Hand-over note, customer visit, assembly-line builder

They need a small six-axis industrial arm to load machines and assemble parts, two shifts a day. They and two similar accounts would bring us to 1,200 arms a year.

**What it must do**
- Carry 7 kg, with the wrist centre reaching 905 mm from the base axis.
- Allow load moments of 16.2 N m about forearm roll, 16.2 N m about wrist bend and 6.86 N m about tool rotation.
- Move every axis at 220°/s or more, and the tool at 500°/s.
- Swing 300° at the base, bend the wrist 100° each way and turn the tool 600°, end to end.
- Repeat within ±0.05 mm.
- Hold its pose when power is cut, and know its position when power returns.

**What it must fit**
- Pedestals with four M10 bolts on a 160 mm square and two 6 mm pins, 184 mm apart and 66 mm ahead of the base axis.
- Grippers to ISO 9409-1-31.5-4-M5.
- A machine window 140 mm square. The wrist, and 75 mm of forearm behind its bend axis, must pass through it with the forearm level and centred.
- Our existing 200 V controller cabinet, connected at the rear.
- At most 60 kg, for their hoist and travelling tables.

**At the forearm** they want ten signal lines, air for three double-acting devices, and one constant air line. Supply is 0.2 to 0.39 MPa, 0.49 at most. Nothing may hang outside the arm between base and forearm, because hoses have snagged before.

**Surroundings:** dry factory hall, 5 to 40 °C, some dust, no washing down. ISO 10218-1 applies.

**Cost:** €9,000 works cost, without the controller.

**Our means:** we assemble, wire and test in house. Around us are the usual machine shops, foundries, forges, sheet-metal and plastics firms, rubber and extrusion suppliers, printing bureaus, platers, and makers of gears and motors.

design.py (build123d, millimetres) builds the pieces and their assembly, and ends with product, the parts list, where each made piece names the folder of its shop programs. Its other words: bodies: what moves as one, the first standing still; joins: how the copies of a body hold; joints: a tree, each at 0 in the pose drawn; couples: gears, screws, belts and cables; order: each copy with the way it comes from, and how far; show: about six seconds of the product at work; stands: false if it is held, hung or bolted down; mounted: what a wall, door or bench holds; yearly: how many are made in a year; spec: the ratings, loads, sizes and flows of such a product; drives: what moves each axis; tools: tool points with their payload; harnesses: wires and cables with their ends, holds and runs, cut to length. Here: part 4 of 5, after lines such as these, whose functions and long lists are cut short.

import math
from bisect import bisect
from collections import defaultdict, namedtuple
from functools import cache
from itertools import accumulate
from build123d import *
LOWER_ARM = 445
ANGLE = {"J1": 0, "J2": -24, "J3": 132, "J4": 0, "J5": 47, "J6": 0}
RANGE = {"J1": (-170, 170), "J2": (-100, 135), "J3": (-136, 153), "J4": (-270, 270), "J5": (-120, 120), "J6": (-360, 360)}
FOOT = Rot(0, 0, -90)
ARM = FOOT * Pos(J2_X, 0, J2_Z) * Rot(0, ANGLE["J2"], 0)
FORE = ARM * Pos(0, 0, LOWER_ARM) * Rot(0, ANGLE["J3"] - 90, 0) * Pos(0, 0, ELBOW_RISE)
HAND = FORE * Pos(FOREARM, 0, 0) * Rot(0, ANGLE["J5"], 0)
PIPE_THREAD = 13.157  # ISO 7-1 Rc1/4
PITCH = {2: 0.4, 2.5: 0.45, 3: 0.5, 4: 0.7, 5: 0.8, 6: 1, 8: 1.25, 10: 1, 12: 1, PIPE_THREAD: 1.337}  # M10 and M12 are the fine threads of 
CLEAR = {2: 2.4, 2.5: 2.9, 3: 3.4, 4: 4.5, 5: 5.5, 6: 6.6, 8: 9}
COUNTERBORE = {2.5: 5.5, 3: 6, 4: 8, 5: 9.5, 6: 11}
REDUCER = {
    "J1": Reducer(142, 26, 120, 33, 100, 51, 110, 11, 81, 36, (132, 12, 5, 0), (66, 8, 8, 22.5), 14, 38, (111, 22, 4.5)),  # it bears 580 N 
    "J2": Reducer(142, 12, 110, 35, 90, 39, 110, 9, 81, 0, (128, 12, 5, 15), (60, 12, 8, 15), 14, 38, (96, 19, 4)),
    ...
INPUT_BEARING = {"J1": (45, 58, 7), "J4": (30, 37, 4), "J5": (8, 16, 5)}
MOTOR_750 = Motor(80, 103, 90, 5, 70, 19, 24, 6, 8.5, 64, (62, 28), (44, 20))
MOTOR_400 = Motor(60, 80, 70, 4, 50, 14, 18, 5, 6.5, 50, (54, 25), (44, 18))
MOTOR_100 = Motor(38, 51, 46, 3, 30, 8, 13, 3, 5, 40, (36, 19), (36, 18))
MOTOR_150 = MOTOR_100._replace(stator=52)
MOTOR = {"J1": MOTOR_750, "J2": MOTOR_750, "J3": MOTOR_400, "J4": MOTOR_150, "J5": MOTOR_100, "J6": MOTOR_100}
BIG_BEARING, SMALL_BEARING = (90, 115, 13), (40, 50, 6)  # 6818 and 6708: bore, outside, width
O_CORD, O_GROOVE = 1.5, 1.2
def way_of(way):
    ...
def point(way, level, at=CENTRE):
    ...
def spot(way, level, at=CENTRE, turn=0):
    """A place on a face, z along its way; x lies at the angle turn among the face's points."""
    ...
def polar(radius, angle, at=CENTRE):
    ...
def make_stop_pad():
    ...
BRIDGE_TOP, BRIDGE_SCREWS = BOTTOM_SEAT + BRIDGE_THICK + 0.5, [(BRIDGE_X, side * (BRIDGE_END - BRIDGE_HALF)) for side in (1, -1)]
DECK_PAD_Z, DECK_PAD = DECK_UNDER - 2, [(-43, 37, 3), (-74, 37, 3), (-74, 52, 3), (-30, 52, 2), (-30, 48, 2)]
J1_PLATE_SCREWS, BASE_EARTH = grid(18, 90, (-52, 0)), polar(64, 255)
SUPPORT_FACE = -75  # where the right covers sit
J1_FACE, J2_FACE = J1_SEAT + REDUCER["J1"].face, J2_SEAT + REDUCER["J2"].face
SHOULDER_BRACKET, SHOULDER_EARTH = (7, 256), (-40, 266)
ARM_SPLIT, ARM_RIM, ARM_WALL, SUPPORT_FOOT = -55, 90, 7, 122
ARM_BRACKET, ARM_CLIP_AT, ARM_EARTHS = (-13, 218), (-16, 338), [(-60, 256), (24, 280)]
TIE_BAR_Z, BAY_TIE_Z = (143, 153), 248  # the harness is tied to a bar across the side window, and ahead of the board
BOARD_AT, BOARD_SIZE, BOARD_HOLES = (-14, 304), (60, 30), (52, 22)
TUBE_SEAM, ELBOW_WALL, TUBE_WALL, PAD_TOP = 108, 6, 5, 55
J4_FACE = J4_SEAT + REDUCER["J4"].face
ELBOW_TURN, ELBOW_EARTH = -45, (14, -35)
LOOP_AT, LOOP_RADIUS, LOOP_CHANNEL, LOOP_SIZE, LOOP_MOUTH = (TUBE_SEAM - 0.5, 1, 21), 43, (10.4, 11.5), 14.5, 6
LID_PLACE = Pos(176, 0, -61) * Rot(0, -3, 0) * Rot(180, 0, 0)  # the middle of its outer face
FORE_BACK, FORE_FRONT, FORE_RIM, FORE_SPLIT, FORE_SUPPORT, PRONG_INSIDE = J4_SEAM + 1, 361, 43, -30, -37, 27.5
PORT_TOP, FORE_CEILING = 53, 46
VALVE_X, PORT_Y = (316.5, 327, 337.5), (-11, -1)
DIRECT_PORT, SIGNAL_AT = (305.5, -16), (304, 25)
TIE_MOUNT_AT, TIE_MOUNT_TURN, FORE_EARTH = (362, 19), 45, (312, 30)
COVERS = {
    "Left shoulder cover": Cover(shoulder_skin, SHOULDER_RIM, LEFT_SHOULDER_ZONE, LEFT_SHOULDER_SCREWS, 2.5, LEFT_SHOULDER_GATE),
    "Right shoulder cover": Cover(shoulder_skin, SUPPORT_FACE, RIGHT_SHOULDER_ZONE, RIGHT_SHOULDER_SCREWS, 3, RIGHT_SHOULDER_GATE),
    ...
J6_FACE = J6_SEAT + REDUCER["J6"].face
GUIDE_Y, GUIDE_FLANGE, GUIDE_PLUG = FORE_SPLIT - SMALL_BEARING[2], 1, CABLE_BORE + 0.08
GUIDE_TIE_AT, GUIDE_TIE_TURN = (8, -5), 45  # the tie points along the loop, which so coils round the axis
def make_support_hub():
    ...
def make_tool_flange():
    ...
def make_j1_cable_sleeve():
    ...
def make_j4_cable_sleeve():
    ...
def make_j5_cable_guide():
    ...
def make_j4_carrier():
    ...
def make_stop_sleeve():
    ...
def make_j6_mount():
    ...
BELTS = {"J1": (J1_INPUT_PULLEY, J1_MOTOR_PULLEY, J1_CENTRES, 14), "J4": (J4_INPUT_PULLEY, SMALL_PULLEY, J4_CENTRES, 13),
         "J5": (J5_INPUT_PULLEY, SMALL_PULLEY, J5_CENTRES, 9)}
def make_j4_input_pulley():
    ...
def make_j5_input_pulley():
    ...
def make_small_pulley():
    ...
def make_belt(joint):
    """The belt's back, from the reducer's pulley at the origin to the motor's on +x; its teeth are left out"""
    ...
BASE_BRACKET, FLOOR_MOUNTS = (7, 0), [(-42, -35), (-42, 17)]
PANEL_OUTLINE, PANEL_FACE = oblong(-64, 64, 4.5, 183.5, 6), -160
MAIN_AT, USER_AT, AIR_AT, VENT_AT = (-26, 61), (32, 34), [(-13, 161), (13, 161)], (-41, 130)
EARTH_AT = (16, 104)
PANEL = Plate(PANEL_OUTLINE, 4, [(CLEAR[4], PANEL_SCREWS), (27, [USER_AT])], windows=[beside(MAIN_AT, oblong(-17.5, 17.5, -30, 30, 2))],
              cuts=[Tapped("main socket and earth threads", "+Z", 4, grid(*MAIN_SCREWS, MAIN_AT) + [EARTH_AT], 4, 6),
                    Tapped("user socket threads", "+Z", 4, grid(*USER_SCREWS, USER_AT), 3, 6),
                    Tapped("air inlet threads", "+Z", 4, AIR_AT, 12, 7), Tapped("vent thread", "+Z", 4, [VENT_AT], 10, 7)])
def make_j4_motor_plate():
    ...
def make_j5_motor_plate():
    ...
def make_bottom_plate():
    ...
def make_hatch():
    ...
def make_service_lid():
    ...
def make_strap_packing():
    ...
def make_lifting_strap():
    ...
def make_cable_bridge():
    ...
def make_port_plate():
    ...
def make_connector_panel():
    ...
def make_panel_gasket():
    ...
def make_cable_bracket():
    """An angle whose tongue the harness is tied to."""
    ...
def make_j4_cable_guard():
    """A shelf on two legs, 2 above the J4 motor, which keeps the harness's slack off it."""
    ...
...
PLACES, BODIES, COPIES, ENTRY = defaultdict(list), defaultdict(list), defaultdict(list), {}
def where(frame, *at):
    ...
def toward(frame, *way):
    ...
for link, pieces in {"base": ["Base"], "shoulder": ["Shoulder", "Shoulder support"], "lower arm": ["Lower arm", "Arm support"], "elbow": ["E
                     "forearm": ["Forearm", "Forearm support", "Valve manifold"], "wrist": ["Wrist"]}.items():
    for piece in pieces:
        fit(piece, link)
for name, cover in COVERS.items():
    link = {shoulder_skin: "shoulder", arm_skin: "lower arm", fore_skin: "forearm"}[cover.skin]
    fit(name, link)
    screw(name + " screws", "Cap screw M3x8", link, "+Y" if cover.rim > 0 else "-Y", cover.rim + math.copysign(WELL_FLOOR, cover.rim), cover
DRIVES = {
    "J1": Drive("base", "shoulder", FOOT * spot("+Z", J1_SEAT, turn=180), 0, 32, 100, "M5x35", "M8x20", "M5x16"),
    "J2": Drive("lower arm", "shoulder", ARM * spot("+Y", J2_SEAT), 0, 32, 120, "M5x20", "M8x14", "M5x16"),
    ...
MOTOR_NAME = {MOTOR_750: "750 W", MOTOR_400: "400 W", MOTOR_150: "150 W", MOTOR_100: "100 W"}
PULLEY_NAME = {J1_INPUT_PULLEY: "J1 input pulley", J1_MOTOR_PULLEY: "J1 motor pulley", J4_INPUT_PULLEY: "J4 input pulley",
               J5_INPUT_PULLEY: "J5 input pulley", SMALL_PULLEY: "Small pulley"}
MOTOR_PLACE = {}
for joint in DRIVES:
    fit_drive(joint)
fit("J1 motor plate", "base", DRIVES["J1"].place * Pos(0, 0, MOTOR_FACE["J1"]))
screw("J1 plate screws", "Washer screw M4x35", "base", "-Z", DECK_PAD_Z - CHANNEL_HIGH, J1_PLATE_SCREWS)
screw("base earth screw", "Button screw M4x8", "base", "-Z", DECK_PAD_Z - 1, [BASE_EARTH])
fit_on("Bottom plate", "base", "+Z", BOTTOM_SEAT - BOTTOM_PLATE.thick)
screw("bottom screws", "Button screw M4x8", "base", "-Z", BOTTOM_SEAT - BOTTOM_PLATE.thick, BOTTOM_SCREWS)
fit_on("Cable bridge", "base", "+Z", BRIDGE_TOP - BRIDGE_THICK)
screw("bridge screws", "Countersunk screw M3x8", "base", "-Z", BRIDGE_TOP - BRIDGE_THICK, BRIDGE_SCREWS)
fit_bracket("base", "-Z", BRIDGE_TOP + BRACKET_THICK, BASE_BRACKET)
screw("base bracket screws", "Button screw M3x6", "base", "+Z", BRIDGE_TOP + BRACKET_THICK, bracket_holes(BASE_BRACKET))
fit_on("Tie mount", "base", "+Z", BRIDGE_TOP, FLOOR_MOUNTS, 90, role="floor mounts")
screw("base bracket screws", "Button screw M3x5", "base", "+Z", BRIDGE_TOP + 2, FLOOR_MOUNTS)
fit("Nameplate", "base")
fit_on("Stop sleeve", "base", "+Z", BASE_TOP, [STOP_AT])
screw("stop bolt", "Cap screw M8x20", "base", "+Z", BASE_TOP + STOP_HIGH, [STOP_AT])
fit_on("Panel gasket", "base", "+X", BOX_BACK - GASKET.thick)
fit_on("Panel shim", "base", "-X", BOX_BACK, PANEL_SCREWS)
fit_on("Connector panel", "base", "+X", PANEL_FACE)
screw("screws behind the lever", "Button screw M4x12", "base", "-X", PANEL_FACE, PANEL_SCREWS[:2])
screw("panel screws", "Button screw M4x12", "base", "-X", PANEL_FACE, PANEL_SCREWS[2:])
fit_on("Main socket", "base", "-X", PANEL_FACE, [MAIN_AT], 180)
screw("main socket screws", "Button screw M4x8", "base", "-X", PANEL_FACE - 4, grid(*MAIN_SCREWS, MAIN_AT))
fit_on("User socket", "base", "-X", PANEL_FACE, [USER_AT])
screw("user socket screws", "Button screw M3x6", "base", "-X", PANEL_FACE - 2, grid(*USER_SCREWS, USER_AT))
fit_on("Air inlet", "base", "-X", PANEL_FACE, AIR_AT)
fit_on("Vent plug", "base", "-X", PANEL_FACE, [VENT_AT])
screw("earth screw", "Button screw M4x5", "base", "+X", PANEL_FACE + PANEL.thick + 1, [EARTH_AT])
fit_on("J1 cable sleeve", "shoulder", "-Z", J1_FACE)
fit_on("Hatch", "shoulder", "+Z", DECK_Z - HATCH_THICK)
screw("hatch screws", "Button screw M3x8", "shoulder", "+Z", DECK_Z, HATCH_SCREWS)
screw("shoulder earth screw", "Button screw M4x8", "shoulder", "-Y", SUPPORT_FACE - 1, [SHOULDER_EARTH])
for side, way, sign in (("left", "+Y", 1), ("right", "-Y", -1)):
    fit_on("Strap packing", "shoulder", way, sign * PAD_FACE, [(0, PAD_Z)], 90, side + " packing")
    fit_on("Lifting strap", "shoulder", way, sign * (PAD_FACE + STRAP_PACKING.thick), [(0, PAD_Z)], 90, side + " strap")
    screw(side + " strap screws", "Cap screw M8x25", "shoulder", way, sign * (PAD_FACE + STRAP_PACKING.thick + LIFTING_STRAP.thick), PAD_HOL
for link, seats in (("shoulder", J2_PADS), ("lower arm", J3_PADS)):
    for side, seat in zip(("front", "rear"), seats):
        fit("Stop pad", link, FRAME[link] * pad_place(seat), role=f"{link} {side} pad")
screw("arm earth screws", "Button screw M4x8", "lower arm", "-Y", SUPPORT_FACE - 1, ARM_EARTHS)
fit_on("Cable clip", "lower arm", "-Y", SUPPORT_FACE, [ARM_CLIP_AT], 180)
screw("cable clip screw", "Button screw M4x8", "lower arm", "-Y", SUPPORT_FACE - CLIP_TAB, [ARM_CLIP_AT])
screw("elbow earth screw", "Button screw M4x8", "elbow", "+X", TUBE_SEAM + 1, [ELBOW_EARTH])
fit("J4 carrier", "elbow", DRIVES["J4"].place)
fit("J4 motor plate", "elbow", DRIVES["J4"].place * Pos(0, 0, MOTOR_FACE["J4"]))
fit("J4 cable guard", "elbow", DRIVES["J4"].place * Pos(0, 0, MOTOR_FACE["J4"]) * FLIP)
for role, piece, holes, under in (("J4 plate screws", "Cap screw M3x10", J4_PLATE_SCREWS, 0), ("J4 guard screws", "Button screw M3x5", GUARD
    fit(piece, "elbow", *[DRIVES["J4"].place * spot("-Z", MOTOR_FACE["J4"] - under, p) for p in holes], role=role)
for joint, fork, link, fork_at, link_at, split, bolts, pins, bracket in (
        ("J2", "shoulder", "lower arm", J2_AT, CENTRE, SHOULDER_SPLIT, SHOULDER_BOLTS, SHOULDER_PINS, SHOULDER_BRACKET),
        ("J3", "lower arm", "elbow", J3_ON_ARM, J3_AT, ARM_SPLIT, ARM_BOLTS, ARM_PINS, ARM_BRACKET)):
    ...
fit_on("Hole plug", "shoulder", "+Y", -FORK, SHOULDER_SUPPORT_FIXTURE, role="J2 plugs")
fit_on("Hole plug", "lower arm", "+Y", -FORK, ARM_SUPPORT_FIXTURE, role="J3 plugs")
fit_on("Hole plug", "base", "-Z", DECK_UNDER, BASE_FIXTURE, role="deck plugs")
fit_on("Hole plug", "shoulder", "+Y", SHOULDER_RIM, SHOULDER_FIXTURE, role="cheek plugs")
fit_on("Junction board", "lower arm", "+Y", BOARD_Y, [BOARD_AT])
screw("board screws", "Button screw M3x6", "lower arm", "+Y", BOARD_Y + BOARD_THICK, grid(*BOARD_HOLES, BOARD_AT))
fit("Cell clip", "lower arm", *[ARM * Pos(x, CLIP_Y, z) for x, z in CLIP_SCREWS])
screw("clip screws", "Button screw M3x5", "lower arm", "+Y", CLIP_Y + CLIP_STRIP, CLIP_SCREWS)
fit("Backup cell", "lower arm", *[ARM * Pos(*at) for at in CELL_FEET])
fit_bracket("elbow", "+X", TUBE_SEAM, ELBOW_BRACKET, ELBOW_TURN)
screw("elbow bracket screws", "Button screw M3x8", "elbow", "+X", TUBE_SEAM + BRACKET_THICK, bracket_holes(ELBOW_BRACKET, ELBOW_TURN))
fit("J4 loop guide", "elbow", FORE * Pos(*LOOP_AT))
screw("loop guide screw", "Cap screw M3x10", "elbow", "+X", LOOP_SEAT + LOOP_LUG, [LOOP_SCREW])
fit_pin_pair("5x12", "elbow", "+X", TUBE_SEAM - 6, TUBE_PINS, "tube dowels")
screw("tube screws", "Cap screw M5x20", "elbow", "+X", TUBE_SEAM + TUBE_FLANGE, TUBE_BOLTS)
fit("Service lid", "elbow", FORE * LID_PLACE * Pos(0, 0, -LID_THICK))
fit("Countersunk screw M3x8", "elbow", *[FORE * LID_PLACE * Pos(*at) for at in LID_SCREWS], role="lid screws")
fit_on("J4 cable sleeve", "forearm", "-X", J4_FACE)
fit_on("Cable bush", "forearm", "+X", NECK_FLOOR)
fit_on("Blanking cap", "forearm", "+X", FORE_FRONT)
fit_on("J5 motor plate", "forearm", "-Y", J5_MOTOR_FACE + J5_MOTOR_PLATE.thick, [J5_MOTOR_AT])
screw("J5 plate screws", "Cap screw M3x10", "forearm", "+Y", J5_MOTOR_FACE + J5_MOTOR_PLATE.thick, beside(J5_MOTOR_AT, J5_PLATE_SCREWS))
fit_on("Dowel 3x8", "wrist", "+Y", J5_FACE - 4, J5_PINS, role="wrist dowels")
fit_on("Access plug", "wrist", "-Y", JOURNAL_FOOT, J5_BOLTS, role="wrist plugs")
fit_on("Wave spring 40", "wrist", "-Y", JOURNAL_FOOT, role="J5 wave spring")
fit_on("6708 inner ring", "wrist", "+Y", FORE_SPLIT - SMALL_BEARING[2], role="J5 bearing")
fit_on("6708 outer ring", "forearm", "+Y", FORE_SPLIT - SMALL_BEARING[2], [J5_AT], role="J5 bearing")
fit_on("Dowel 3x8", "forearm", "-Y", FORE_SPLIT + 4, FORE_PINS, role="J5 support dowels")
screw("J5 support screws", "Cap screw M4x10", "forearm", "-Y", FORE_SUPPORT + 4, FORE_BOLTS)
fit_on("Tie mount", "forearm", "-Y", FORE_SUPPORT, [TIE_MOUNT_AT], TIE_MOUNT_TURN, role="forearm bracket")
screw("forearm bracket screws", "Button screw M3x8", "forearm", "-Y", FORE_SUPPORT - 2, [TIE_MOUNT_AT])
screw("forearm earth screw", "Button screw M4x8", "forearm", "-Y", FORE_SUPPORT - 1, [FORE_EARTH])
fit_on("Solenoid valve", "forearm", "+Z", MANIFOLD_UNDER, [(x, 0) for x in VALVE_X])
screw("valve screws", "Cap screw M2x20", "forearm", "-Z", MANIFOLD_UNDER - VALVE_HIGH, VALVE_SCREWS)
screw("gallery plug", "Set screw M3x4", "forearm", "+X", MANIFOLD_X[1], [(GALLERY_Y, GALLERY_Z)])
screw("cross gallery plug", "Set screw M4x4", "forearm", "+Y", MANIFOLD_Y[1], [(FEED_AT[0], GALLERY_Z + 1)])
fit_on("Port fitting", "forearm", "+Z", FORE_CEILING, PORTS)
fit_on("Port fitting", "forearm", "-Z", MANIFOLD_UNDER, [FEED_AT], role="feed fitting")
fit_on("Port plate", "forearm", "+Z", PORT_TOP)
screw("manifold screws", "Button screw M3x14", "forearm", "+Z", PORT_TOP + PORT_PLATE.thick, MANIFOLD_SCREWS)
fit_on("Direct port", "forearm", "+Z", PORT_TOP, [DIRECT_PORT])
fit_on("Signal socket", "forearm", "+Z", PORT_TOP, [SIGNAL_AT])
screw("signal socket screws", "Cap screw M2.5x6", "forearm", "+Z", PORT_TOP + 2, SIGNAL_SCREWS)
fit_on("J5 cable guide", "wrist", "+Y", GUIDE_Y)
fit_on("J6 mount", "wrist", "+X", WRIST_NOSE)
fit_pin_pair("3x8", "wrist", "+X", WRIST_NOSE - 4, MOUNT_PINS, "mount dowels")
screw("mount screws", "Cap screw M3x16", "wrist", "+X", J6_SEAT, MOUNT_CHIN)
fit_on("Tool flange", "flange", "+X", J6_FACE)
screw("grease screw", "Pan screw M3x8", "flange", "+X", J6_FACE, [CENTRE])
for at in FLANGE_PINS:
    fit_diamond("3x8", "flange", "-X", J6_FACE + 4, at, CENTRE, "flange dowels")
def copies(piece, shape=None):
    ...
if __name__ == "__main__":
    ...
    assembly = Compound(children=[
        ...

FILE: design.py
        *copies("J2 flexspline", make_flexspline("J2")),  # J2 flexspline
        *copies("J2 wave generator", make_wave_generator("J2")),  # J2 wave generator
        *copies("J3 circular spline", make_circular_spline("J3")),  # J3 circular spline
        *copies("J3 flexspline", make_flexspline("J3")),  # J3 flexspline
        *copies("J3 wave generator", make_wave_generator("J3")),  # J3 wave generator
        *copies("Lip seal 72", make_lip_seal("J3")),  # Lip seal 72
        *copies("O-ring 84", make_o_ring(O_RING["J3"])),  # O-ring 84
        *copies("400 W stator", make_stator(MOTOR_400)),  # 400 W stator
        *copies("400 W rotor", make_rotor(MOTOR_400)),  # 400 W rotor
        *copies("400 W brake", make_brake(MOTOR_400)),  # 400 W brake
        *copies("400 W encoder", make_encoder(MOTOR_400)),  # 400 W encoder
        *copies("J4 carrier", make_j4_carrier()),  # J4 carrier
        *copies("J4 motor plate", make_j4_motor_plate()),  # J4 motor plate
        *copies("J4 circular spline", make_circular_spline("J4")),  # J4 circular spline
        *copies("J4 flexspline", make_flexspline("J4")),  # J4 flexspline
        *copies("J4 wave generator", make_wave_generator("J4")),  # J4 wave generator
        *copies("Lip seal 48", make_lip_seal("J4")),  # Lip seal 48
        *copies("J4 input inner ring", make_bearing_ring(INPUT_BEARING["J4"], outer=False)),  # J4 input inner ring
        *copies("J4 input outer ring", make_bearing_ring(INPUT_BEARING["J4"], outer=True)),  # J4 input outer ring
        *copies("J4 input seal", make_input_seal("J4")),  # J4 input seal
        *copies("150 W stator", make_stator(MOTOR_150)),  # 150 W stator
        *copies("150 W rotor", make_rotor(MOTOR_150)),  # 150 W rotor
        *copies("150 W brake", make_brake(MOTOR_150)),  # 150 W brake
        *copies("150 W encoder", make_encoder(MOTOR_150)),  # 150 W encoder
        *copies("100 W stator", make_stator(MOTOR_100)),  # 100 W stator
        *copies("100 W rotor", make_rotor(MOTOR_100)),  # 100 W rotor
        *copies("100 W brake", make_brake(MOTOR_100)),  # 100 W brake
        *copies("100 W encoder", make_encoder(MOTOR_100)),  # 100 W encoder
        *copies("J4 input pulley", make_j4_input_pulley()),  # J4 input pulley
        *copies("Small pulley", make_small_pulley()),  # Small pulley
        *copies("J4 belt", make_belt("J4")),  # J4 belt
        *copies("J5 circular spline", make_circular_spline("J5")),  # J5 circular spline
        *copies("J5 flexspline", make_flexspline("J5")),  # J5 flexspline
        *copies("J5 wave generator", make_wave_generator("J5")),  # J5 wave generator
        *copies("J5 input inner ring", make_bearing_ring(INPUT_BEARING["J5"], outer=False)),  # J5 input inner ring
        *copies("J5 input outer ring", make_bearing_ring(INPUT_BEARING["J5"], outer=True)),  # J5 input outer ring
        *copies("Lip seal 64", make_lip_seal("J5")),  # Lip seal 64
        *copies("J5 input pulley", make_j5_input_pulley()),  # J5 input pulley
        *copies("J5 belt", make_belt("J5")),  # J5 belt
        *copies("J6 circular spline", make_circular_spline("J6")),  # J6 circular spline
        *copies("J6 flexspline", make_flexspline("J6")),  # J6 flexspline
        *copies("J6 wave generator", make_wave_generator("J6")),  # J6 wave generator
        *copies("Lip seal 40", make_lip_seal("J6")),  # Lip seal 40
        *copies("Bottom plate", make_bottom_plate()),  # Bottom plate
        *copies("Cable bridge", make_cable_bridge()),  # Cable bridge
        *copies("Cable bracket", make_cable_bracket()),  # Cable bracket
        *copies("Tongue cap", make_tongue_cap()),  # Tongue cap
        *copies("Cable clip", make_cable_clip()),  # Cable clip
        *copies("J4 cable guard", make_j4_cable_guard()),  # J4 cable guard
        *copies("J4 loop guide", make_j4_loop_guide()),  # J4 loop guide
        *copies("J5 cable guide", make_j5_cable_guide()),  # J5 cable guide
        *copies("Stop sleeve", make_stop_sleeve()),  # Stop sleeve
        *copies("Stop pad", make_stop_pad()),  # Stop pad
        *copies("Panel gasket", make_panel_gasket()),  # Panel gasket
        *copies("Connector panel", make_connector_panel()),  # Connector panel
        *copies("Main socket", make_main_socket()),  # Main socket
        *copies("User socket", make_user_socket()),  # User socket
        *copies("Air inlet", make_air_inlet()),  # Air inlet
        *copies("Vent plug", make_vent_plug()),  # Vent plug
        FOOT * make_nameplate(),  # Nameplate-1
        *copies("J1 cable sleeve", make_j1_cable_sleeve()),  # J1 cable sleeve
        *copies("J4 cable sleeve", make_j4_cable_sleeve()),  # J4 cable sleeve
        *copies("Hatch", make_hatch()),  # Hatch
        *copies("Service lid", make_service_lid()),  # Service lid
        *copies("Strap packing", make_strap_packing()),  # Strap packing
        *copies("Lifting strap", make_lifting_strap()),  # Lifting strap
        *copies("Support hub", make_support_hub()),  # Support hub
        *copies("6818 inner ring", make_bearing_ring(BIG_BEARING, outer=False)),  # 6818 inner ring
        *copies("6818 outer ring", make_bearing_ring(BIG_BEARING, outer=True)),  # 6818 outer ring
        *copies("Wave spring 90", make_wave_spring(BIG_BEARING)),  # Wave spring 90
        *copies("Wave spring 40", make_wave_spring(SMALL_BEARING)),  # Wave spring 40
        *copies("O-ring 70", make_o_ring(MOTOR_750.pilot)),  # O-ring 70
        *copies("O-ring 50", make_o_ring(MOTOR_400.pilot)),  # O-ring 50
        *copies("O-ring 30", make_o_ring(MOTOR_100.pilot)),  # O-ring 30
        *copies("O-ring 46", make_o_ring(O_RING["J6"])),  # O-ring 46
        *copies("Grease plug", make_grease_plug()),  # Grease plug
        *copies("Panel shim", make_panel_shim()),  # Panel shim
        *copies("Dowel 5x12", make_dowel(5, 12)),  # Dowel 5x12
        *copies("Junction board", make_junction_board()),  # Junction board
        *copies("Cell clip", make_cell_clip()),  # Cell clip
        *copies("Backup cell", make_cell()),  # Backup cell
        *copies("Cable bush", make_cable_bush()),  # Cable bush
        *copies("Blanking cap", make_blanking_cap()),  # Blanking cap
        *copies("J5 motor plate", make_j5_motor_plate()),  # J5 motor plate
        *copies("6708 inner ring", make_bearing_ring(SMALL_BEARING, outer=False)),  # 6708 inner ring
        *copies("6708 outer ring", make_bearing_ring(SMALL_BEARING, outer=True)),  # 6708 outer ring
        *copies("Dowel 3x8", make_dowel(3, 8)),  # Dowel 3x8
        *copies("Diamond pin 5x12", make_diamond_pin(5, 12)),  # Diamond pin 5x12
        *copies("Diamond pin 3x8", make_diamond_pin(3, 8)),  # Diamond pin 3x8
        *copies("Hole plug", make_hole_plug(CLEAR[5])),  # Hole plug
        *copies("Access plug", make_hole_plug(COUNTERBORE[4])),  # Access plug
        *copies("Tie mount", make_tie_mount()),  # Tie mount
        *copies("Solenoid valve", make_valve()),  # Solenoid valve
        *copies("Port fitting", make_port_fitting()),  # Port fitting
        *copies("Port plate", make_port_plate()),  # Port plate
        *copies("Direct port", make_direct_port()),  # Direct port
        *copies("Signal socket", make_signal_socket()),  # Signal socket
        *copies("J6 mount", make_j6_mount()),  # J6 mount
        *copies("Tool flange", make_tool_flange()),  # Tool flange
        *copies("Button screw M3x5"),  # Button screw M3x5
        *copies("Button screw M3x6"),  # Button screw M3x6
        *copies("Button screw M3x8"),  # Button screw M3x8
        *copies("Button screw M3x14"),  # Button screw M3x14
        *copies("Button screw M4x5"),  # Button screw M4x5
        *copies("Button screw M4x8"),  # Button screw M4x8
        *copies("Button screw M4x12"),  # Button screw M4x12
        *copies("Cap screw M2x20"),  # Cap screw M2x20
        *copies("Cap screw M2.5x6"),  # Cap screw M2.5x6
        *copies("Cap screw M3x8"),  # Cap screw M3x8
        *copies("Cap screw M3x10"),  # Cap screw M3x10
        *copies("Cap screw M3x16"),  # Cap screw M3x16
        *copies("Cap screw M3x25"),  # Cap screw M3x25
        *copies("Cap screw M4x10"),  # Cap screw M4x10
        *copies("Cap screw M4x12"),  # Cap screw M4x12
        *copies("Cap screw M4x14"),  # Cap screw M4x14
        *copies("Cap screw M4x16"),  # Cap screw M4x16
        *copies("Cap screw M4x25"),  # Cap screw M4x25
        *copies("Cap screw M4x35"),  # Cap screw M4x35
        *copies("Cap screw M5x12"),  # Cap screw M5x12
        *copies("Cap screw M5x16"),  # Cap screw M5x16
        *copies("Cap screw M5x20"),  # Cap screw M5x20
        *copies("Cap screw M5x35"),  # Cap screw M5x35
        *copies("Cap screw M6x16"),  # Cap screw M6x16
        *copies("Cap screw M6x20"),  # Cap screw M6x20
        *copies("Cap screw M8x14"),  # Cap screw M8x14
        *copies("Cap screw M8x20"),  # Cap screw M8x20
        *copies("Cap screw M8x25"),  # Cap screw M8x25
        *copies("Countersunk screw M3x8"),  # Countersunk screw M3x8
        *copies("Pan screw M3x8"),  # Pan screw M3x8
        *copies("Set screw M3x4"),  # Set screw M3x4
        *copies("Set screw M4x4"),  # Set screw M4x4
        *copies("Set screw M4x6"),  # Set screw M4x6
        *copies("Washer screw M4x35"),  # Washer screw M4x35
    ])


# ================================================================ pieces
def made(material, finish, *names):
    return {name: {"folder": name.lower().replace(" ", "_"), "material": material, "finish": finish} for name in names}


def bought(name, material, finish, grams, female=(), male=()):
    threads = [{"male": kind, "d": d, "pitch": PITCH[d], "from": list(a), "to": list(b)} for kind, group in ((False, female), (True, male)) for d, a, b in group]
    return {"bought": name, "material": material, "finish": finish, "grams": grams, **({"threads": threads} if threads else {})}


def stud(d, length, top=0):
    return [(d, (0, 0, top), (0, 0, top - length))]


PIECES = {
    **made("aluminium A356", "white paint", "Base", "Shoulder", "Shoulder support", "Lower arm", "Arm support", "Elbow", "Elbow tube", "Forearm", "Forearm support"),
    **made("aluminium A356", "black paint", "Wrist"),
    **made("ABS", "white plastic", *COVERS),
    **made("aluminium 6061-T6", "aluminium", *PULLEY_NAME.values(), "Valve manifold", "J1 motor plate", "J4 motor plate", "J5 motor plate", "J4 carrier"),
    **made("aluminium 6061-T6", "black anodised", "J6 mount"),
    **made("aluminium 5052-H32", "white paint", "Connector panel", "Hatch", "Port plate"),
    **made("structural steel S355", "white paint", "Service lid"),
    **made("structural steel S355", "zinc steel", "Strap packing", "Lifting strap"),
    **made("steel C45", "blackened steel", "Support hub", "Stop sleeve"),
    **made("steel C45", "nickel", "Tool flange"),
    **made("mild steel S235", "zinc steel", "Bottom plate", "Cable bridge", "Cable bracket"),
    **made("acetal (POM)", "white plastic", "J1 cable sleeve", "J4 cable sleeve", "J5 cable guide"),
    **made("PA12", "white plastic", "J4 loop guide"),
    **made("stainless steel 304", "steel", "J4 cable guard"),
    **made("foam", "black rubber", "Panel gasket"),
    **made("TPU", "white plastic", "Stop pad"),
    **made("FR4", "green", "Junction board"),
    "J1 belt": bought("timing belt HTD 340-5M-9", "rubber CR", "black rubber", 13),
    "J4 belt": bought("timing belt HTD 159-3M-6", "rubber CR", "black rubber", 3),
    "J5 belt": bought("timing belt HTD 270-3M-6", "rubber CR", "black rubber", 4),
    "6818 inner ring": bought("sealed ball bearing 6818, 90 x 115 x 13", "steel", "steel", 100),
    "6818 outer ring": bought("sealed ball bearing 6818, 90 x 115 x 13", "steel", "steel", 180),
    "6708 inner ring": bought("sealed ball bearing 6708, 40 x 50 x 6", "steel", "steel", 9),
    "6708 outer ring": bought("sealed ball bearing 6708, 40 x 50 x 6", "steel", "steel", 15),
    "Wave spring 90": {**bought("wave spring washer 90.4 x 98.5 x 0.8, 6 waves, free height 3.5, 360 N at 1.5", "spring steel", "steel", 7), "flexible": True},
    "Wave spring 40": {**bought("wave spring washer 40.4 x 43.4 x 0.5, 5 waves, free height 2.5, 90 N at 1.5", "spring steel", "steel", 1), "flexible": True},
    "Grease plug": bought("socket screw plug M12x1 with captive seal", "steel", "zinc steel", 10, male=stud(12, 8)),
    "Panel shim": bought("shim ring DIN 988 4 x 8 x 1", "steel", "steel", 0.3),
    "Main socket": bought("heavy-duty bulkhead connector size 10B with lever and earth, modules of 20 poles 500 V 16 A and 36 signal poles", "aluminium", "light grey paint", 260),
    "User socket": bought("circular panel connector, 19 poles, 60 V 2 A", "aluminium", "nickel", 55),
    "Signal socket": bought("circular panel connector, 10 poles, 60 V 2 A", "aluminium", "nickel", 10),
    "Air inlet": bought("bulkhead push-in fitting Rc1/4, M12x1", "brass", "nickel", 25, stud(PIPE_THREAD, 9, 16), stud(12, 5)),
    "Vent plug": bought("breather plug M10x1", "PA6", "light grey plastic", 3, male=stud(10, 5)),
    "Direct port": bought("bulkhead push-in reducer for 6 and 4 mm hose, M10x1", "brass", "nickel", 6, male=stud(10, 7)),
    "Port fitting": bought("push-in fitting for 4 mm hose, M5", "brass", "nickel", 3, male=stud(5, 3)),
    "Solenoid valve": bought("5/2 double solenoid valve, 10 mm, 24 V 0.4 W, 7 bar", "PBT", "light grey plastic", 22),
    "Backup cell": bought("lithium cell ER14250 3.6 V 1.2 Ah with leads", "steel", "#5a3c96 plastic", 10),
    "Cell clip": {**bought("nylon spring clip for 14.5 mm, screw-fixed", "PA6", "white plastic", 0.5), "flexible": True},
    "Cable bush": bought("slit rubber cable grommet 18 x 10", "rubber NBR", "black rubber", 2),
    "Blanking cap": bought("rubber blanking plug 47", "rubber NBR", "light grey rubber", 5),
    "Hole plug": bought("flush silicone hole plug 5.5", "silicone", "white plastic", 0.1),
    "Access plug": bought("flush silicone hole plug 8", "silicone", "black rubber", 0.2),
    "Tie mount": bought("screw-fixed cable tie mount M3", "PA6", "white plastic", 0.3),
    "Cable clip": bought("rubber-lined P-clip DIN 3016, 12 mm, M4", "steel", "zinc steel", 6),
    "Tongue cap": bought("rubber end cap for flat bar 10 x 3, 38 long", "rubber NBR", "black rubber", 1.5),
    "Nameplate": bought("self-adhesive polyester label 72 x 72", "PET", "white plastic", 2),
    "Dowel 5x12": {"bought": "ISO2338 5x12"},
    "Dowel 3x8": {"bought": "ISO2338 3x8"},
    "Diamond pin 5x12": bought("hardened diamond locating pin 5 x 12, shank m6, head e7", "steel", "steel", 1.6),
    "Diamond pin 3x8": bought("hardened diamond locating pin 3 x 8, shank m6, head e7", "steel", "steel", 0.4),
    **{name: {"bought": f"ORING {name.split()[-1]}x{O_CORD}"} for name in PLACES if name.startswith("O-ring")},
    **{name: {"bought": f"{SCREW_KINDS[name.split(' M')[0]]} {name.split()[-1]}"} for name in PLACES if name.split(" M")[0] in SCREW_KINDS},
    "Washer screw M4x35": bought("socket cap screw M4x35 with captive washer", "steel", "blackened steel", 4.5, male=stud(4, 35)),
}
REDUCER_GRAMS = {"J1": (2500, 1260, 650), "J2": (1730, 720, 500), "J3": (710, 420, 220), "J4": (860, 320, 180), "J5": (270, 200, 80), "J6": (190, 90, 40)}
INPUT_GRAMS = {"J1": (14, 26, 8), "J4": (3, 5, 3), "J5": (1, 3, 0)}
for joint, (housing, cup, cam) in REDUCER_GRAMS.items():
    unit, drive = REDUCER[joint], DRIVES[joint]
    name = (f"strain wave reducer size {drive.size}, {'flat' if joint == 'J5' else 'long cup'}, {drive.ratio}:1, with crossed-roller bearing"
            + ", sealed input shaft on two ball bearings" * (joint in BELTS) + ", hollow" * bool(unit.hollow))
    for part, mass in zip(("inner ring", "outer ring", "seal"), INPUT_GRAMS.get(joint, ())):
        if mass:
            PIECES[f"{joint} input {part}"] = bought(name, *(("rubber NBR", "black rubber") if part == "seal" else ("steel", "steel")), mass)
    PIECES[joint + " circular spline"] = bought(name, "steel", "blackened steel" if joint == "J6" else "steel", housing)
    PIECES[joint + " flexspline"] = bought(name, "steel", "blackened steel", cup, output_threads(joint))
    PIECES[joint + " wave generator"] = bought(name, "steel", "steel", cam)
    PIECES[f"Lip seal {unit.output}"] = bought("rotary lip seal {} x {} x {}".format(unit.output, *LIP_SEAL[joint]), "rubber NBR", "black rubber",
                                               round(unit.output * LIP_SEAL[joint][1] / 50))
for motor, torque, grams in ((MOTOR_750, 2.4, (1750, 680, 520, 50)), (MOTOR_400, 1.27, (850, 320, 370, 45)),
                             (MOTOR_150, 0.477, (410, 125, 130, 35)), (MOTOR_100, 0.32, (320, 100, 130, 35))):
    name = f"AC servo motor 200 V {MOTOR_NAME[motor]}, {torque} N m, 6000 rpm, with 24 V brake and absolute encoder"
    for part, material, finish, mass in zip(("stator", "rotor", "brake", "encoder"), ("steel", "steel", "steel", "PBT"),
                                            ("black paint", "steel", "dark grey paint", "#b02820 plastic"), grams):
        PIECES[f"{MOTOR_NAME[motor]} {part}"] = bought(name, material, finish, mass, shaft_thread(motor) if part == "rotor" else ())

SUPPORTS = {"J2": ("Shoulder support", "shoulder"), "J3": ("Arm support", "lower arm"), "J5": ("Forearm support", "forearm")}
PLUGGED = {"deck": "Base", "cheek": "Shoulder", "J2": "Shoulder support", "J3": "Arm support", "wrist": "Wrist"}
# The screws of links, drives and pulleys, and the plugs and fittings, are set with locking sealant, which also closes the through threads; it isn't listed
JOINS = [
    *[[COPIES[joint + " lip seal"][0], COPIES[joint + " reducer"][0], "press"] for joint in DRIVES],
    *[[COPIES[joint + " bearing"][1], support + "-1", "glue"] for joint, (support, _) in SUPPORTS.items()],  # retaining compound
    *[[pin, link + "-1", "press"] for role, link in (("J2 support", "Shoulder"), ("J3 support", "Lower arm"), ("tube", "Elbow"), ("J5 support", "Forearm"),
                                                            ("wrist", "Wrist"), ("mount", "Wrist"), ("flange", "Tool flange"))
      for pin in COPIES[role + " dowels"]],
    *[[cell, clip, "clamp"] for cell, clip in zip(COPIES["Backup cell"], COPIES["Cell clip"])],
    ["Cable bush-1", "Forearm-1", "press"], ["Blanking cap-1", "Forearm-1", "press"], ["J5 cable guide-1", "Wrist-1", "press"],
    *[[*COPIES[link + " bracket cap"], *COPIES[link + " bracket"], "press"] for link in ("base", "shoulder", "lower arm", "elbow")],
    *[[plug, link + "-1", "press"] for role, link in PLUGGED.items() for plug in COPIES[role + " plugs"]],
    *[[COPIES[f"{link.lower()} {side} pad"][0], link + "-1", "glue"] for link in ("Shoulder", "Lower arm") for side in ("front", "rear")],
    ["Nameplate-1", "Base-1", "glue"],
]

# ================================================================ joints and drives
AXES = {"J1": (FOOT, (0, 0, 1)), "J2": (ARM, (0, 1, 0)), "J3": (ARM * Pos(0, 0, LOWER_ARM), (0, 1, 0)),
        "J4": (FORE * Pos(J4_FACE, 0, 0), (1, 0, 0)), "J5": (HAND, (0, 1, 0)), "J6": (HAND * Pos(J6_FACE, 0, 0), (1, 0, 0))}
# The belts of J4 and J5 pass 97%, and their input shafts lose up to 0.3 N m (two lip seals) and 0.004 N m:
# J4 (0.477 x 40/22 x 0.97 - 0.3) x 50 x 0.7, J5 (0.32 x 25/22 x 0.97 - 0.004) x 80 x 0.7.
# Every motor's flange bears on its link, or on aluminium that is bolted flat to it, with heat-sink paste in the joints.
RATINGS = {"J1": (168, 330, 285), "J2": (200, 450, 252.5), "J3": (87, 200, 303), "J4": (18.9, 44, 378.75), "J5": (19.5, 43, 378.75), "J6": (7, 23, 606)}
JOINTS, COUPLES = [], []


def spindle(name, link, place):
    return {"name": name, "type": "hinge", "on": link, "moves": name, "at": where(place, 0, 0, 0), "axis": toward(DRIVES[name[:2]].place, 0, 0, 1)}


for (joint, (frame, axis)), parent, child in zip(AXES.items(), list(FRAME), list(FRAME)[1:]):
    drive = DRIVES[joint]
    JOINTS.append({"name": joint, "type": "hinge", "on": parent, "moves": child, "at": where(frame, 0, 0, J1_FACE * (joint == "J1")),
                   "axis": toward(frame, *axis), "range": [end - ANGLE[joint] for end in RANGE[joint]]})
    sense = round(Vector(JOINTS[-1]["axis"]).dot(Vector(toward(drive.place, 0, 0, 1)))) * (1 if drive.link == child else -1)
    JOINTS.append(spindle(joint + " rotor", drive.link, MOTOR_PLACE[joint]))
    COUPLES.append({"follows": joint + (" input" if joint in BELTS else " rotor"), "drive": joint, "ratio": sense * drive.ratio,
                    "between": [joint + " wave generator-1", joint + " flexspline-1"], "unit": True})
    if joint in BELTS:
        JOINTS.append(spindle(joint + " input", drive.link, drive.place))
        COUPLES.append({"follows": joint + " rotor", "drive": joint + " input", "belt": COPIES[joint + " belt"][0],
                        "between": COPIES[joint + " driving pulley"] + COPIES[joint + " driven pulley"]})


# ================================================================ order of assembly
def put(role, travel=40, link=None, way=None):
    """A step: copies, or a group built aside, come in along their own axis or from a side of a link."""
    return {"put": [role] if role[0] == "@" else COPIES[role], "from": toward(FRAME[link], *way_of(way)) if link else ENTRY[role], "travel": travel}


def shift(frame, *by):
    return [round(v, 4) for v in (frame * Pos(*by)).position - frame.position]


def group(name, first, *steps):
    return {"group": name, "steps": [{"put": COPIES[first]}, *steps]}


def pulley_steps(role, link, way):
    return [put(role, 40, link, way), put(role + " screw", 80)]


def gear_group(joint, back):
    steps = pulley_steps(joint + " driven pulley", DRIVES[joint].link, back) if joint in BELTS else []
    return group(joint + " gear", joint + " reducer", put(joint + " lip seal"), *steps)


def reducer_steps(joint, way, back):
    return [*([put(joint + " O-ring", 60)] if joint in O_RING else []), gear_group(joint, back),
            put(f"@{joint} gear", 100, DRIVES[joint].link, way), put(joint + " flange screws", 90)]


def motor_group(joint, shaft_way, *more):
    link = DRIVES[joint].link
    return group(joint + " motor unit", joint + " motor", put(joint + " motor plate", 40, link, shaft_way), put(joint + " motor screws", 130),
                 *pulley_steps(joint + " driving pulley", link, shaft_way), *more)


def barrel_steps(joint):
    link = DRIVES[joint].link
    return [group(joint + " motor unit", joint + " motor", put(joint + " motor O-ring", 40, link, "+Y")), put(f"@{joint} motor unit", 150, link, "-Y"),
            put(joint + " motor screws", 130), put(joint + " wave generator"), put(joint + " cam screw"), *reducer_steps(joint, "+Y", "-Y"),
            put(joint + " grease plug"), put(joint + " hub"), put(joint + " hub screws")]


def support_steps(joint):
    support, link = SUPPORTS[joint]
    plugs = [put(joint + " plugs")] if joint + " plugs" in COPIES else []
    cap = [put(link + " bracket cap")] if link + " bracket cap" in COPIES else []
    return [put(joint + " output screws", 90), *([put("wrist plugs")] if joint == "J5" else []), put(joint + " support dowels", 70), put(joint + " wave spring", 70),
            group(joint + " support", support, *plugs, put(joint + " bearing"), put(link + " bracket", 90), put(link + " bracket screws", 50), *cap),
            put(f"@{joint} support", 100, link, "-Y"), put(joint + " support screws", 80)]


ORDER = [
    {"put": COPIES["Base"]}, put("deck plugs", 170),

    # The J1 motor brings its belt in, and the reducer's pulley is lowered into the loop; the belt is tensioned and checked through the open underside.
    motor_group("J1", "+Z", put("J1 belt")), put("@J1 motor unit", 240, "base", "-X"), put("J1 plate screws", 100),
    *reducer_steps("J1", "+Z", "-Z"), put("J1 cable sleeve", 100, "base", "+Z"),
    put("Shoulder", 30, "base", "+Z"), put("J1 output screws", 300),
    # The base's harness is laid, earthed and tied while the underside, the panel's window and the turret's hatch are all open.
    group("bridge", "Cable bridge", put("base bracket", 40, "base", "+Z"), put("floor mounts", 60), put("base bracket screws", 60), put("base bracket cap")),
    put("@bridge", 70, "base", "-Z"), put("bridge screws"), put("base earth screw", 170),
    put("Hatch", 220), put("hatch screws", 220), put("Stop sleeve", 300), put("stop bolt", 300),
    put("cheek plugs"), put("shoulder front pad"), put("shoulder rear pad"),
    group("lower arm", "Lower arm", put("lower arm front pad"), put("lower arm rear pad"), *barrel_steps("J2")),
    put("@lower arm", 220, "lower arm", "-Y"), *support_steps("J2"), put("shoulder earth screw", 60),
    # The harness's tail is led on through support and hub; a hand reaches the J2 plugs through the arm's side window.
    put("Junction board", 60), put("board screws", 60), put("Cell clip", 60, "lower arm", "+Y"), put("clip screws", 60), put("Backup cell", 60, "lower arm", "+Y"),
    put("Panel gasket", 40, "base", "-X"), put("Panel shim"),
    group("panel", "Connector panel", put("Main socket"), put("main socket screws", 70), put("User socket"), put("user socket screws"),
          put("Air inlet"), put("Vent plug"), put("earth screw")),
    put("@panel", 40, "base", "-X"), put("panel screws", 70), {"put": COPIES["screws behind the lever"], "path": [where(FOOT, -20, 0, 0), where(FOOT, 0, -80, 0)]},
    put("Bottom plate", 40, "base", "-Z"), put("bottom screws"),
    group("elbow bracket", "elbow bracket", put("elbow bracket cap")),
    group("elbow", "Elbow", put("@elbow bracket", 60, "elbow", "+X"), put("elbow bracket screws"), put("elbow earth screw"), put("tube dowels"), *barrel_steps("J3")),
    put("@elbow", 220, "elbow", "-Y"), *support_steps("J3"), put("Cable clip"), put("cable clip screw"), put("arm earth screws"),
    put("J4 loop guide", 70, "elbow", "+X"), put("loop guide screw", 70),
    # The J4 drive is built and its belt tensioned on the bench. The arm's harness is tied in the open elbow, and the tube goes on over its tail.
    gear_group("J4", "-X"), motor_group("J4", "+X"),
    group("J4 drive", "J4 carrier", put("@J4 gear", 40, "elbow", "+X"), put("J4 other screws"), put("J4 belt", 40, "elbow", "-X"),
          put("@J4 motor unit", 40, "elbow", "-X"), put("J4 plate screws", 100), put("J4 cable guard", 100), put("J4 guard screws", 100),
          put("J4 cable sleeve", 90, "elbow", "+X")),
    group("tube", "Elbow tube", {"put": ["@J4 drive"], "path": [shift(FORE, 62, 0, 0), shift(FORE, 0, 0, 9.8), shift(FORE, 110, 0, 0)]}, put("J4 flange screws", 90)),
    put("@tube", 40, "elbow", "+X"), put("tube screws", 200),
    put("Forearm", 40, "forearm", "+X"), put("J4 output screws", 230), put("Cable bush", 230), put("Blanking cap", 140),
    group("valves", "Valve manifold", put("gallery plug"), put("cross gallery plug"), put("feed fitting"), put("Solenoid valve", 40, "forearm", "-Z"), put("valve screws")),
    put("@valves", 100, "forearm", "-Y"), put("Port plate"), put("manifold screws"), put("Port fitting"), put("Direct port"),
    put("Signal socket"), put("signal socket screws"),
    *reducer_steps("J5", "-Y", "+Y"), group("wrist", "Wrist", put("wrist dowels")), put("@wrist", 90, "wrist", "-Y"), *support_steps("J5"), put("forearm earth screw"),
    motor_group("J5", "+Y"), put("@J5 motor unit", 110, "forearm", "+Y"), {"put": COPIES["J5 belt"], "in_place": "threaded"}, put("J5 plate screws"),
    group("J6 motor unit", "J6 motor", put("J6 motor O-ring", 40, "wrist", "+X"), put("J6 mount"), put("J6 motor screws", 100), put("J6 wave generator"),
          put("J6 cam screw")),
    put("mount dowels"), put("@J6 motor unit", 110, "wrist", "+X"), put("mount screws"),
    *reducer_steps("J6", "+X", "-X"), put("J6 other screws"), group("flange", "Tool flange", put("flange dowels")), put("@flange", 40, "wrist", "+X"),
    put("J6 output screws"), put("grease screw"), put("J5 cable guide", 40, "wrist", "-Y"),
    *[step for name in COVERS for step in ({**put(name + " screws", 70), "put": COPIES[name]}, put(name + " screws", 70))],
    *[{"put": COPIES[role], "path": [shift(FORE * LID_PLACE, 0, 0, 15), shift(FORE, 150, 0, 0), shift(FORE, 0, -160, 0)]} for role in ("Service lid", "lid screws")],
    put("Nameplate", 40, "base", "-Y"),
    *[put(side + part, 50) for side in ("left", "right") for part in (" packing", " strap", " strap screws")],
]

# ================================================================ wiring
# The controller's cabinet holds the servo amplifiers, the brake outputs, the fuses and the two-channel stop circuit, which cuts motor power
# and so closes the brakes. Through the main socket it supplies:
#   U, V and W of each motor, 200 V: J1 and J2 4.1 A, J3 2.4 A, J4 1.6 A, J5 and J6 1.1 A, and three times that for the tenths of a second of a start;
#     the plugs are 600 V types for 9 A (J1 to J3) and 5 A (J4 to J6)
#   each brake, 24 V: J1 to J3 0.4 A, J4 to J6 0.3 A
#   the encoders, 5 V 0.6 A, by way of the junction board, which adds 3.6 V from the three cells; each answers on a screened pair of its own
# The user socket carries ten signals (24 V 0.5 A) to the forearm and the lines of the three valves (24 V 0.02 A).
# The loom comes in three tested sections, which plug together under the right covers of arm and forearm.
def along(frame, *points):
    return [where(frame, *p) for p in points]


def end(on, by, frame, at, out, row=None, **more):
    return {"on": on, "by": by, "at": where(frame, *at), "out": toward(frame, *out), **({"row": toward(frame, *row)} if row else {}), **more}


def earth_ring(screw, frame, way, level, at, out):
    """A toothed ring terminal for two wires, on a machined face that is masked from paint."""
    return end(screw, "ring M4", frame, point(way, level, at), out, tuple(way_of(way)))


def motor_ends(joint):
    return {f"{joint} {name}": end(COPIES[joint + " motor"][2], kind, MOTOR_PLACE[joint], (mouth, 0, z), (1, 0, 0), (0, 1, 0),
                                   keyed="axis number on a marker sleeve, and the lead's length")
            for name, (kind, mouth, z) in zip(("power", "encoder"), motor_sockets(MOTOR[joint]))}


def splice(body, at, way):
    return {"by": "splice", "body": body, "at": where(FRAME[body], *at), "along": toward(FRAME[body], *way)}


def tie(copy, frame, at, way):
    return {"tie": copy, "at": where(frame, *at), "along": toward(frame, *way)}


def later(role, places):
    """Ends and holds that are plugged or closed at a later step than their harness is laid."""
    return {name: {**place, "after": role if role[0] == "@" else COPIES[role][0]} for name, place in places.items()}


def sleeved(*run):
    return {"via": list(run), "cover": "braid"}


def laps(at, radius, first, count, z, rise):
    """Points of a loom that is laid round and round, from the angle first."""
    steps = round(12 * count)
    return [(*polar(radius, first + 30 * k, at), z + rise * k / steps) for k in range(steps + 1)]


def links(pairs, other, body, up):
    """One section's halves of the plug pairs that join it to another."""
    frame = FRAME[body]
    return {name: {"by": kind, "body": body, "at": where(frame, *at), "out": toward(frame, 0, 0, up), "row": toward(frame, 1, 0, 0), "mates": f"{other}.{name}"}
            for name, (kind, at) in pairs.items()}


ARM_LINK_Z, WRIST_LINK_Z = 280, -10
ARM_LINKS = {"J3 link": ("Mini-Fit 2x3", (-47, -82, ARM_LINK_Z)), "wrist motor link": ("Micro-Fit 2x9", (-22, -81, ARM_LINK_Z)),
             "encoder link": ("DF11 2x12", (-20, -92, ARM_LINK_Z)), "user link": ("DF11 2x10", (-46, -92, ARM_LINK_Z)),
             "air link 1": ("fitting", (-1, -81, ARM_LINK_Z)), "air link 2": ("fitting", (1, -92, ARM_LINK_Z))}
WRIST_LINKS = {"J6 link": ("Micro-Fit 2x3", (342, -46, WRIST_LINK_Z)), "J6 encoder link": ("DF11 2x3", (329, -46, WRIST_LINK_Z))}
# Across J1 and J4 the loom has no braid: wires and hoses lie loose in grease, and each twists by itself over a free length of about a metre.
# At J1 they rise on the axis and bend wide into a lap and a half round the turret.
# From the J4 sleeve they run back through the half ring in the elbow, and lie in a lap and a half over the guard.
J1_LOOM = [(0, 0, 125), (-7, 2, 200), (-8, 3, 223), (-2, 1, 244), (12, -4, 259), (34, -5, 265), *laps((0, 21), 58, 20, 1.5, 264, -24), (-30, -26, 242)]
J4_LOOM = [(206, 0, 0), (180, 6, 3), (155, 22, 11), (130, 38, 19), *laps(LOOP_AT[:2], LOOP_RADIUS, 90, 0.5, LOOP_AT[2], 0),
           *laps((161, 0), 42, -90, 1.5, LOOP_AT[2], 18), (138, 32, 30), (120, 12, 12), (104, 1, 1)]

BASE_HARNESS = {
    "name": "Base", "after": COPIES["base earth screw"][0], "wires": [], "cables": [],
    "ends": {
        "main": end("Connector panel-1", "heavy-duty 58", FOOT, (PANEL_FACE + 6, *MAIN_AT), (1, 0, 0), drawn="Main socket-1"),
        "user": end("Connector panel-1", "M23 19", FOOT, (PANEL_FACE + 10, *USER_AT), (1, 0, 0), drawn="User socket-1"),
        **{f"air {n}": end(f"Air inlet-{n}", "fitting", FOOT, (PANEL_FACE + 10, *at), (1, 0, 0)) for n, at in enumerate(AIR_AT, 1)},
        "panel earth": earth_ring(COPIES["earth screw"][0], FOOT, "+X", PANEL_FACE + PANEL.thick, EARTH_AT, (0, 0, -1)),
        "base earth": earth_ring(COPIES["base earth screw"][0], FOOT, "-Z", DECK_PAD_Z, BASE_EARTH, (-1, 0, 0)),
        **motor_ends("J1"),
        **later("shoulder earth screw", {"shoulder earth": earth_ring(COPIES["shoulder earth screw"][0], FOOT, "-Y", SUPPORT_FACE, SHOULDER_EARTH, (1, 0, 0)),
                                         **motor_ends("J2")}),
        **later("board screws", {"board": {"board": "Junction board-1", "ref": "J1"}}),
        **later("arm earth screws", {"arm earth": earth_ring(COPIES["arm earth screws"][0], ARM, "-Y", SUPPORT_FACE, ARM_EARTHS[0], (1, 0, 0)),
                                     **links(ARM_LINKS, "Arm", "lower arm", -1)}),
    },
    "holds": {
        **{side + " floor": tie(mount, FOOT, (x, y + 9, BRIDGE_TOP + 7.5), (1, 0, 0)) for side, mount, (x, y) in zip(("right", "left"), COPIES["floor mounts"], FLOOR_MOUNTS)},
        "foot": tie(COPIES["base bracket cap"][0], FOOT, (-0.5, 0, BRIDGE_TOP + 40), (0, 0, 1)),
        **later("shoulder earth screw", {"turret": tie(COPIES["shoulder bracket cap"][0], FOOT, (-2, -60, 253), (0, -0.75, 0.66)),
                                         "bar": tie("Lower arm-1", ARM, (-8, ARM_SPLIT + 14.5, sum(TIE_BAR_Z) / 2), (1, 0, 0)),
                                         "bay": tie("Lower arm-1", ARM, (BOARD_AT[0] + 4, 79, BAY_TIE_Z), (0, 0, 1))}),
        **later("arm earth screws", {"arm": tie(COPIES["lower arm bracket cap"][0], ARM, (-21.5, -60, 218), (0, -0.5, 0.87))}),
    },
    "runs": [
        ["main", 95, *along(FOOT, (-130, -5, 72)), "panel earth"],
        ["panel earth", 200, *along(FOOT, (-142, 6, 86), (-122, -46, 100), (-70, -58, 116)), "base earth"],
        ["main", 100, *along(FOOT, (-128, -14, 84)), "J1 power"],
        sleeved("main", 165, *along(FOOT, (-120, -36, 42), (-85, -34, 30)), "right floor", 73, *along(FOOT, (-15, -12, 16)), "foot"),
        sleeved("user", 155, *along(FOOT, (-85, 34, 30)), "left floor", 73, *along(FOOT, (-15, 12, 16)), "foot"),
        ["air 1", 225, *along(FOOT, (-126, -24, 140), (-120, -48, 80), (-85, -44, 32)), "right floor"],
        ["air 2", 225, *along(FOOT, (-124, 24, 140), (-120, 48, 80), (-85, 44, 32)), "left floor"],
        ["J1 encoder", 120, *along(FOOT, (-120, -8, 36), (-104, -22, 24), (-80, -27, 22)), "right floor"],
        ["foot", 1015, *along(FOOT, *J1_LOOM), "turret"],
        ["turret", 45, *along(FOOT, (-10, -79, 264)), "shoulder earth"],
        sleeved("turret", 445, *along(FOOT, (-3, -82, 266), (-10, -94, 310), (-15, -100, 380)), *along(ARM, (0, -80, 30), (0, -58, 33), (0, -30, 60), (-15, -25, 140)), "arm"),
        sleeved("arm", 130, *along(ARM, (-32, -42, 188), (-34, -40, 160)), "bar"),
        sleeved("bar", 190, *along(ARM, (26, -36, 120), (56, -32, 40), (60, -30, 12)), "J2 power"),
        sleeved("bar", 185, *along(ARM, (22, -38, 120), (50, -37, 40), (52, -38, 12)), "J2 encoder"),
        sleeved("arm", 200, *along(ARM, (-26, -34, 192), (-22, 20, 190), (-14, 66, 215)), "bay", 40, "board"),
        ["arm", 65, *along(ARM, (-28, -78, 246)), "arm earth"],
        *[["arm", length, *along(ARM, (-22, -79, 246)), name] for name, length in zip(ARM_LINKS, (72, 64, 72, 78, 77, 82))],
    ],
}
ARM_HARNESS = {
    "name": "Arm", "after": COPIES["arm earth screws"][0], "wires": [], "cables": [],
    "ends": {
        **links(ARM_LINKS, "Base", "lower arm", 1),
        "support earth": earth_ring(COPIES["arm earth screws"][1], ARM, "-Y", SUPPORT_FACE, ARM_EARTHS[1], (-0.7, 0, 0.7)),
        "elbow splice": splice("elbow", (113, -14, -16), (0, -0.3, -1)),
        "elbow earth": earth_ring(COPIES["elbow earth screw"][0], FORE, "+X", TUBE_SEAM, ELBOW_EARTH, (0, -0.87, -0.5)),
        **motor_ends("J3"), **motor_ends("J4"),
        **later("Signal socket", {
            "hand": end("Forearm-1", "M12 10", FORE, (*SIGNAL_AT, PORT_TOP - 10), (0, 0, -1), drawn="Signal socket-1", fitted_in_place=True),
            "feed": end(COPIES["feed fitting"][0], "fitting", FORE, (*FEED_AT, MANIFOLD_UNDER - 9.5), (0, 0, -1)),
            "direct": end("Direct port-1", "fitting", FORE, (*DIRECT_PORT, PORT_TOP - 13), (0, 0, -1)),
            **{f"valve {n}": end(f"Solenoid valve-{n}", "JST GH 3", FORE, (x, VALVE_SOCKET_Y, MANIFOLD_UNDER - VALVE_HIGH), (0, 0, -1), (0, 1, 0),
                                 keyed="valve number on a marker sleeve") for n, x in enumerate(VALVE_X, 1)}}),
        "forearm splice": splice("forearm", (312, -19, 11), (1, -0.5, 0)),
        **later("J5 plate screws", {"forearm earth": earth_ring(COPIES["forearm earth screw"][0], FORE, "-Y", FORE_SUPPORT, FORE_EARTH, (0.7, 0, -0.7)), **motor_ends("J5")}),
        **later("J5 cable guide", links(WRIST_LINKS, "Wrist", "forearm", -1)),
    },
    "holds": {
        "clip": {"by": "Cable clip-1", "at": where(ARM, ARM_CLIP_AT[0] - CLIP_REACH, SUPPORT_FACE - CLIP_OUTSIDE / 2, ARM_CLIP_AT[1]), "along": toward(ARM, 0, 0, 1)},
        "elbow": tie(COPIES["elbow bracket cap"][0], FORE, (88, 0, -0.5), (1, 0, 0)),
        **later("Cable bush", {"bush": {"by": "Cable bush-1", "at": where(FORE, J4_FACE + 5, 0, 0), "along": toward(FORE, 1, 0, 0)}}),
    },
    "runs": [
        *[[name, length, "clip"] for name, length in zip(ARM_LINKS, (52, 52, 57, 62, 68, 70))],
        ["support earth", 75, "clip"],
        sleeved("clip", 288, *along(ARM, (-34, -88, 405), (-14, -80, 455)), *along(FORE, (10, -58, 8), (38, -12, 14)), "elbow"),
        ["elbow", 150, *along(FORE, (48, -8, -25), (30, -19, -70)), "J3 power"],
        ["elbow", 150, *along(FORE, (46, -20, -22), (22, -28, -62)), "J3 encoder"],
        ["elbow", 40, "elbow splice", 42, *along(FORE, (112, -16, -38)), "elbow earth"],
        ["elbow", 160, *along(FORE, (122, -30, -16), (160, -42, -22)), "J4 power"],
        ["elbow", 150, *along(FORE, (118, -26, -24), (142, -38, -36)), "J4 encoder"],
        ["elbow", 925, *along(FORE, *J4_LOOM[::-1]), "bush"],
        ["bush", 70, *along(FORE, (298, 14, 14)), "hand"],
        ["bush", 80, *along(FORE, (315, 18, 3)), "feed"],
        ["bush", 63, *along(FORE, (300, -8, 12)), "direct"],
        *[["bush", length, *along(FORE, (x - 10, VALVE_SOCKET_Y, 4)), f"valve {n}"] for n, (x, length) in enumerate(zip(VALVE_X, (50, 60, 75)), 1)],
        ["bush", 70, *along(FORE, (322, -5, 9)), "J5 power"],
        ["bush", 72, *along(FORE, (320, -13, 9)), "J5 encoder"],
        ["bush", 46, "forearm splice", 55, *along(FORE, (332, -32, 10)), "forearm earth"],
        ["bush", 145, *along(FORE, (312, -14, 2), (322, -32, 5), (316, -45, -10), (322, -46, -32), (336, -46, -32)), "J6 link"],
        ["bush", 145, *along(FORE, (310, -16, 4), (316, -32, 8), (304, -47, -6), (304, -51, -24), (322, -49, -28)), "J6 encoder link"],
    ],
}
# A flat loop under the cover crosses J5. It is tied at both its ends, so the plugs take no load.
WRIST_HARNESS = {
    "name": "Wrist", "after": COPIES["grease screw"][0], "wires": [], "cables": [],
    "ends": {**later("J5 cable guide", links(WRIST_LINKS, "Arm", "forearm", 1)), **motor_ends("J6")},
    "holds": {"prong": tie(COPIES["forearm bracket"][0], FORE, point("-Y", FORE_SUPPORT - 4.5, polar(9, TIE_MOUNT_TURN, TIE_MOUNT_AT)),
                           point("-Y", 0, polar(1, TIE_MOUNT_TURN - 90))),
              **later("J5 cable guide", {"guide": tie("J5 cable guide-1", HAND * spot("+Y", GUIDE_Y), (*GUIDE_TIE_AT, -GUIDE_FLANGE - 2.5), (*polar(1, GUIDE_TIE_TURN), 0))})},
    "runs": [
        *[[name, length, *along(FORE, (340, -43, 24), (354, -42, 35)), "prong"] for name, length in zip(WRIST_LINKS, (66, 74))],
        sleeved("prong", 160, *along(FORE, (376, -40, -8), (380, -40, -31), (400, -40, -41), (428, -40, -38), (441, -40, -22)), "guide"),
        ["guide", 25, "J6 power"],
        ["guide", 36, "J6 encoder"],
    ],
}
HARNESSES = [BASE_HARNESS, ARM_HARNESS, WRIST_HARNESS]
DATA_PAIR, WRIST_PAIR, HOSE = ("2x0.08 screened twisted pair robot cable", 1.8), ("2x0.05 screened twisted pair robot cable", 1.5), ("PU hose 4x2.5", 4)


def stretches(stations):
    """From each station (end, pin) to the next, with the section that lies between them."""
    return [(a, b, next(h for h in HARNESSES if {a[0], b[0]} <= set(h["ends"]))) for a, b in zip(stations, stations[1:])]


def conductor(net, gauge, colour, amps, *stations):
    for a, b, harness in stretches(stations):
        harness["wires"].append([net, "{}.{}".format(*a), "{}.{}".format(*b), f"AWG{gauge} PTFE flex {colour}", amps])


def cable(size, cores, *stations):
    for (source, first), (target, second), harness in stretches(stations):
        pins = [[net, str(first + k), str(second + k), colour, amps] for k, (net, colour, amps) in enumerate(cores)]
        kind, d = WRIST_PAIR if harness is WRIST_HARNESS else size
        harness["cables"].append({"kind": kind, "d": d, "from": source, "to": target, **({"cores": pins} if cores else {})})


def power_way(n, pin):
    return [("J3 link", pin)] * (n == 3) + [("wrist motor link", 6 * (n - 4) + pin)] * (n > 3) + [("J6 link", pin)] * (n == 6) + [(f"J{n} power", pin)]


def encoder_way(n, pin):
    return [("encoder link", 6 * (n - 3) + pin)] * (n > 2) + [("J6 encoder link", pin)] * (n == 6) + [(f"J{n} encoder", pin)]


# Main socket: 1 to 18 phases, 19 and 20 earth of J1 and J2, 21 to 32 brakes, 33 to 50 encoder pairs with their screens, 51 and 52 their supply, 57 and 58 earth
SUPPLY = (("+5V", "red"), ("GND", "black"))
for pin, (net, colour) in enumerate(SUPPLY, 1):
    conductor(net, 22, colour, 0.6, ("main", 50 + pin), ("board", pin))
for n, (joint, motor) in enumerate(MOTOR.items(), 1):
    gauge, amps, brake = {MOTOR_750: (18, 4.1, 0.4), MOTOR_400: (20, 2.4, 0.4), MOTOR_150: (24, 1.6, 0.3), MOTOR_100: (26, 1.1, 0.3)}[motor]
    for pin, (phase, colour) in enumerate(zip("UVW", ("red", "white", "black")), 1):
        conductor(joint + phase, gauge, "600 V " + colour, amps, ("main", 3 * n - 3 + pin), *power_way(n, pin))
    for pin, (pole, colour) in enumerate((("BK+", "yellow"), ("BK-", "brown")), 1):
        conductor(joint + pole, 26, "600 V " + colour, brake, ("main", 18 + 2 * n + pin), *power_way(n, 4 + pin))
    for pin, (net, colour) in enumerate(SUPPLY, 1):
        conductor(net, 28, colour, 0.1, ("board", 2 * n + pin), *encoder_way(n, pin))
    conductor("VBAT", 28, "orange", 0.001, ("board", 14 + n), *encoder_way(n, 3))
    cable(DATA_PAIR, [(joint + "SD+", "blue", 0.03), (joint + "SD-", "white", 0.03), (joint + "SCREEN", "bare", 0)], ("main", 30 + 3 * n), *encoder_way(n, 4))
for pin in range(1, 11):
    conductor(f"USER{pin}", 28, "grey", 0.5, ("user", pin), ("user link", pin), ("hand", pin))
for n in (1, 2, 3):
    for pin, line in enumerate(("COM", "A", "B"), 1):
        conductor(f"V{n}{line}", 28, "violet", 0.02, ("user", 7 + 3 * n + pin), ("user link", 7 + 3 * n + pin), (f"valve {n}", pin))
# One air line feeds the valves; the other goes straight to the 6 mm port, in 4 mm hose to pass the bore of J4.
for n, port in enumerate(("feed", "direct"), 1):
    cable(HOSE, [], (f"air {n}", 1), (f"air link {n}", 1), (port, 1))
# An earth conductor bonds each link up to the forearm without passing a plug; from the socket to the wrist it measures about 0.06 ohm.
for gauge, *stations in ((16, ("main", 57), ("panel earth", 1), ("base earth", 1)), (16, ("main", 58), ("shoulder earth", 1), ("arm earth", 1)),
                         (18, ("main", 19), ("J1 power", 4)), (18, ("main", 20), ("J2 power", 4)),
                         (16, ("support earth", 1), ("elbow splice", 1), ("forearm splice", 1), ("forearm earth", 1)), (16, ("elbow splice", 1), ("elbow earth", 1)),
                         (20, ("elbow splice", 1), ("J3 power", 4)), (20, ("elbow splice", 1), ("J4 power", 4)),
                         (20, ("forearm splice", 1), ("J5 power", 4)), (20, ("forearm splice", 1), ("J6 link", 4), ("J6 power", 4))):
    conductor("PE", gauge, "green-yellow", 0, *stations)
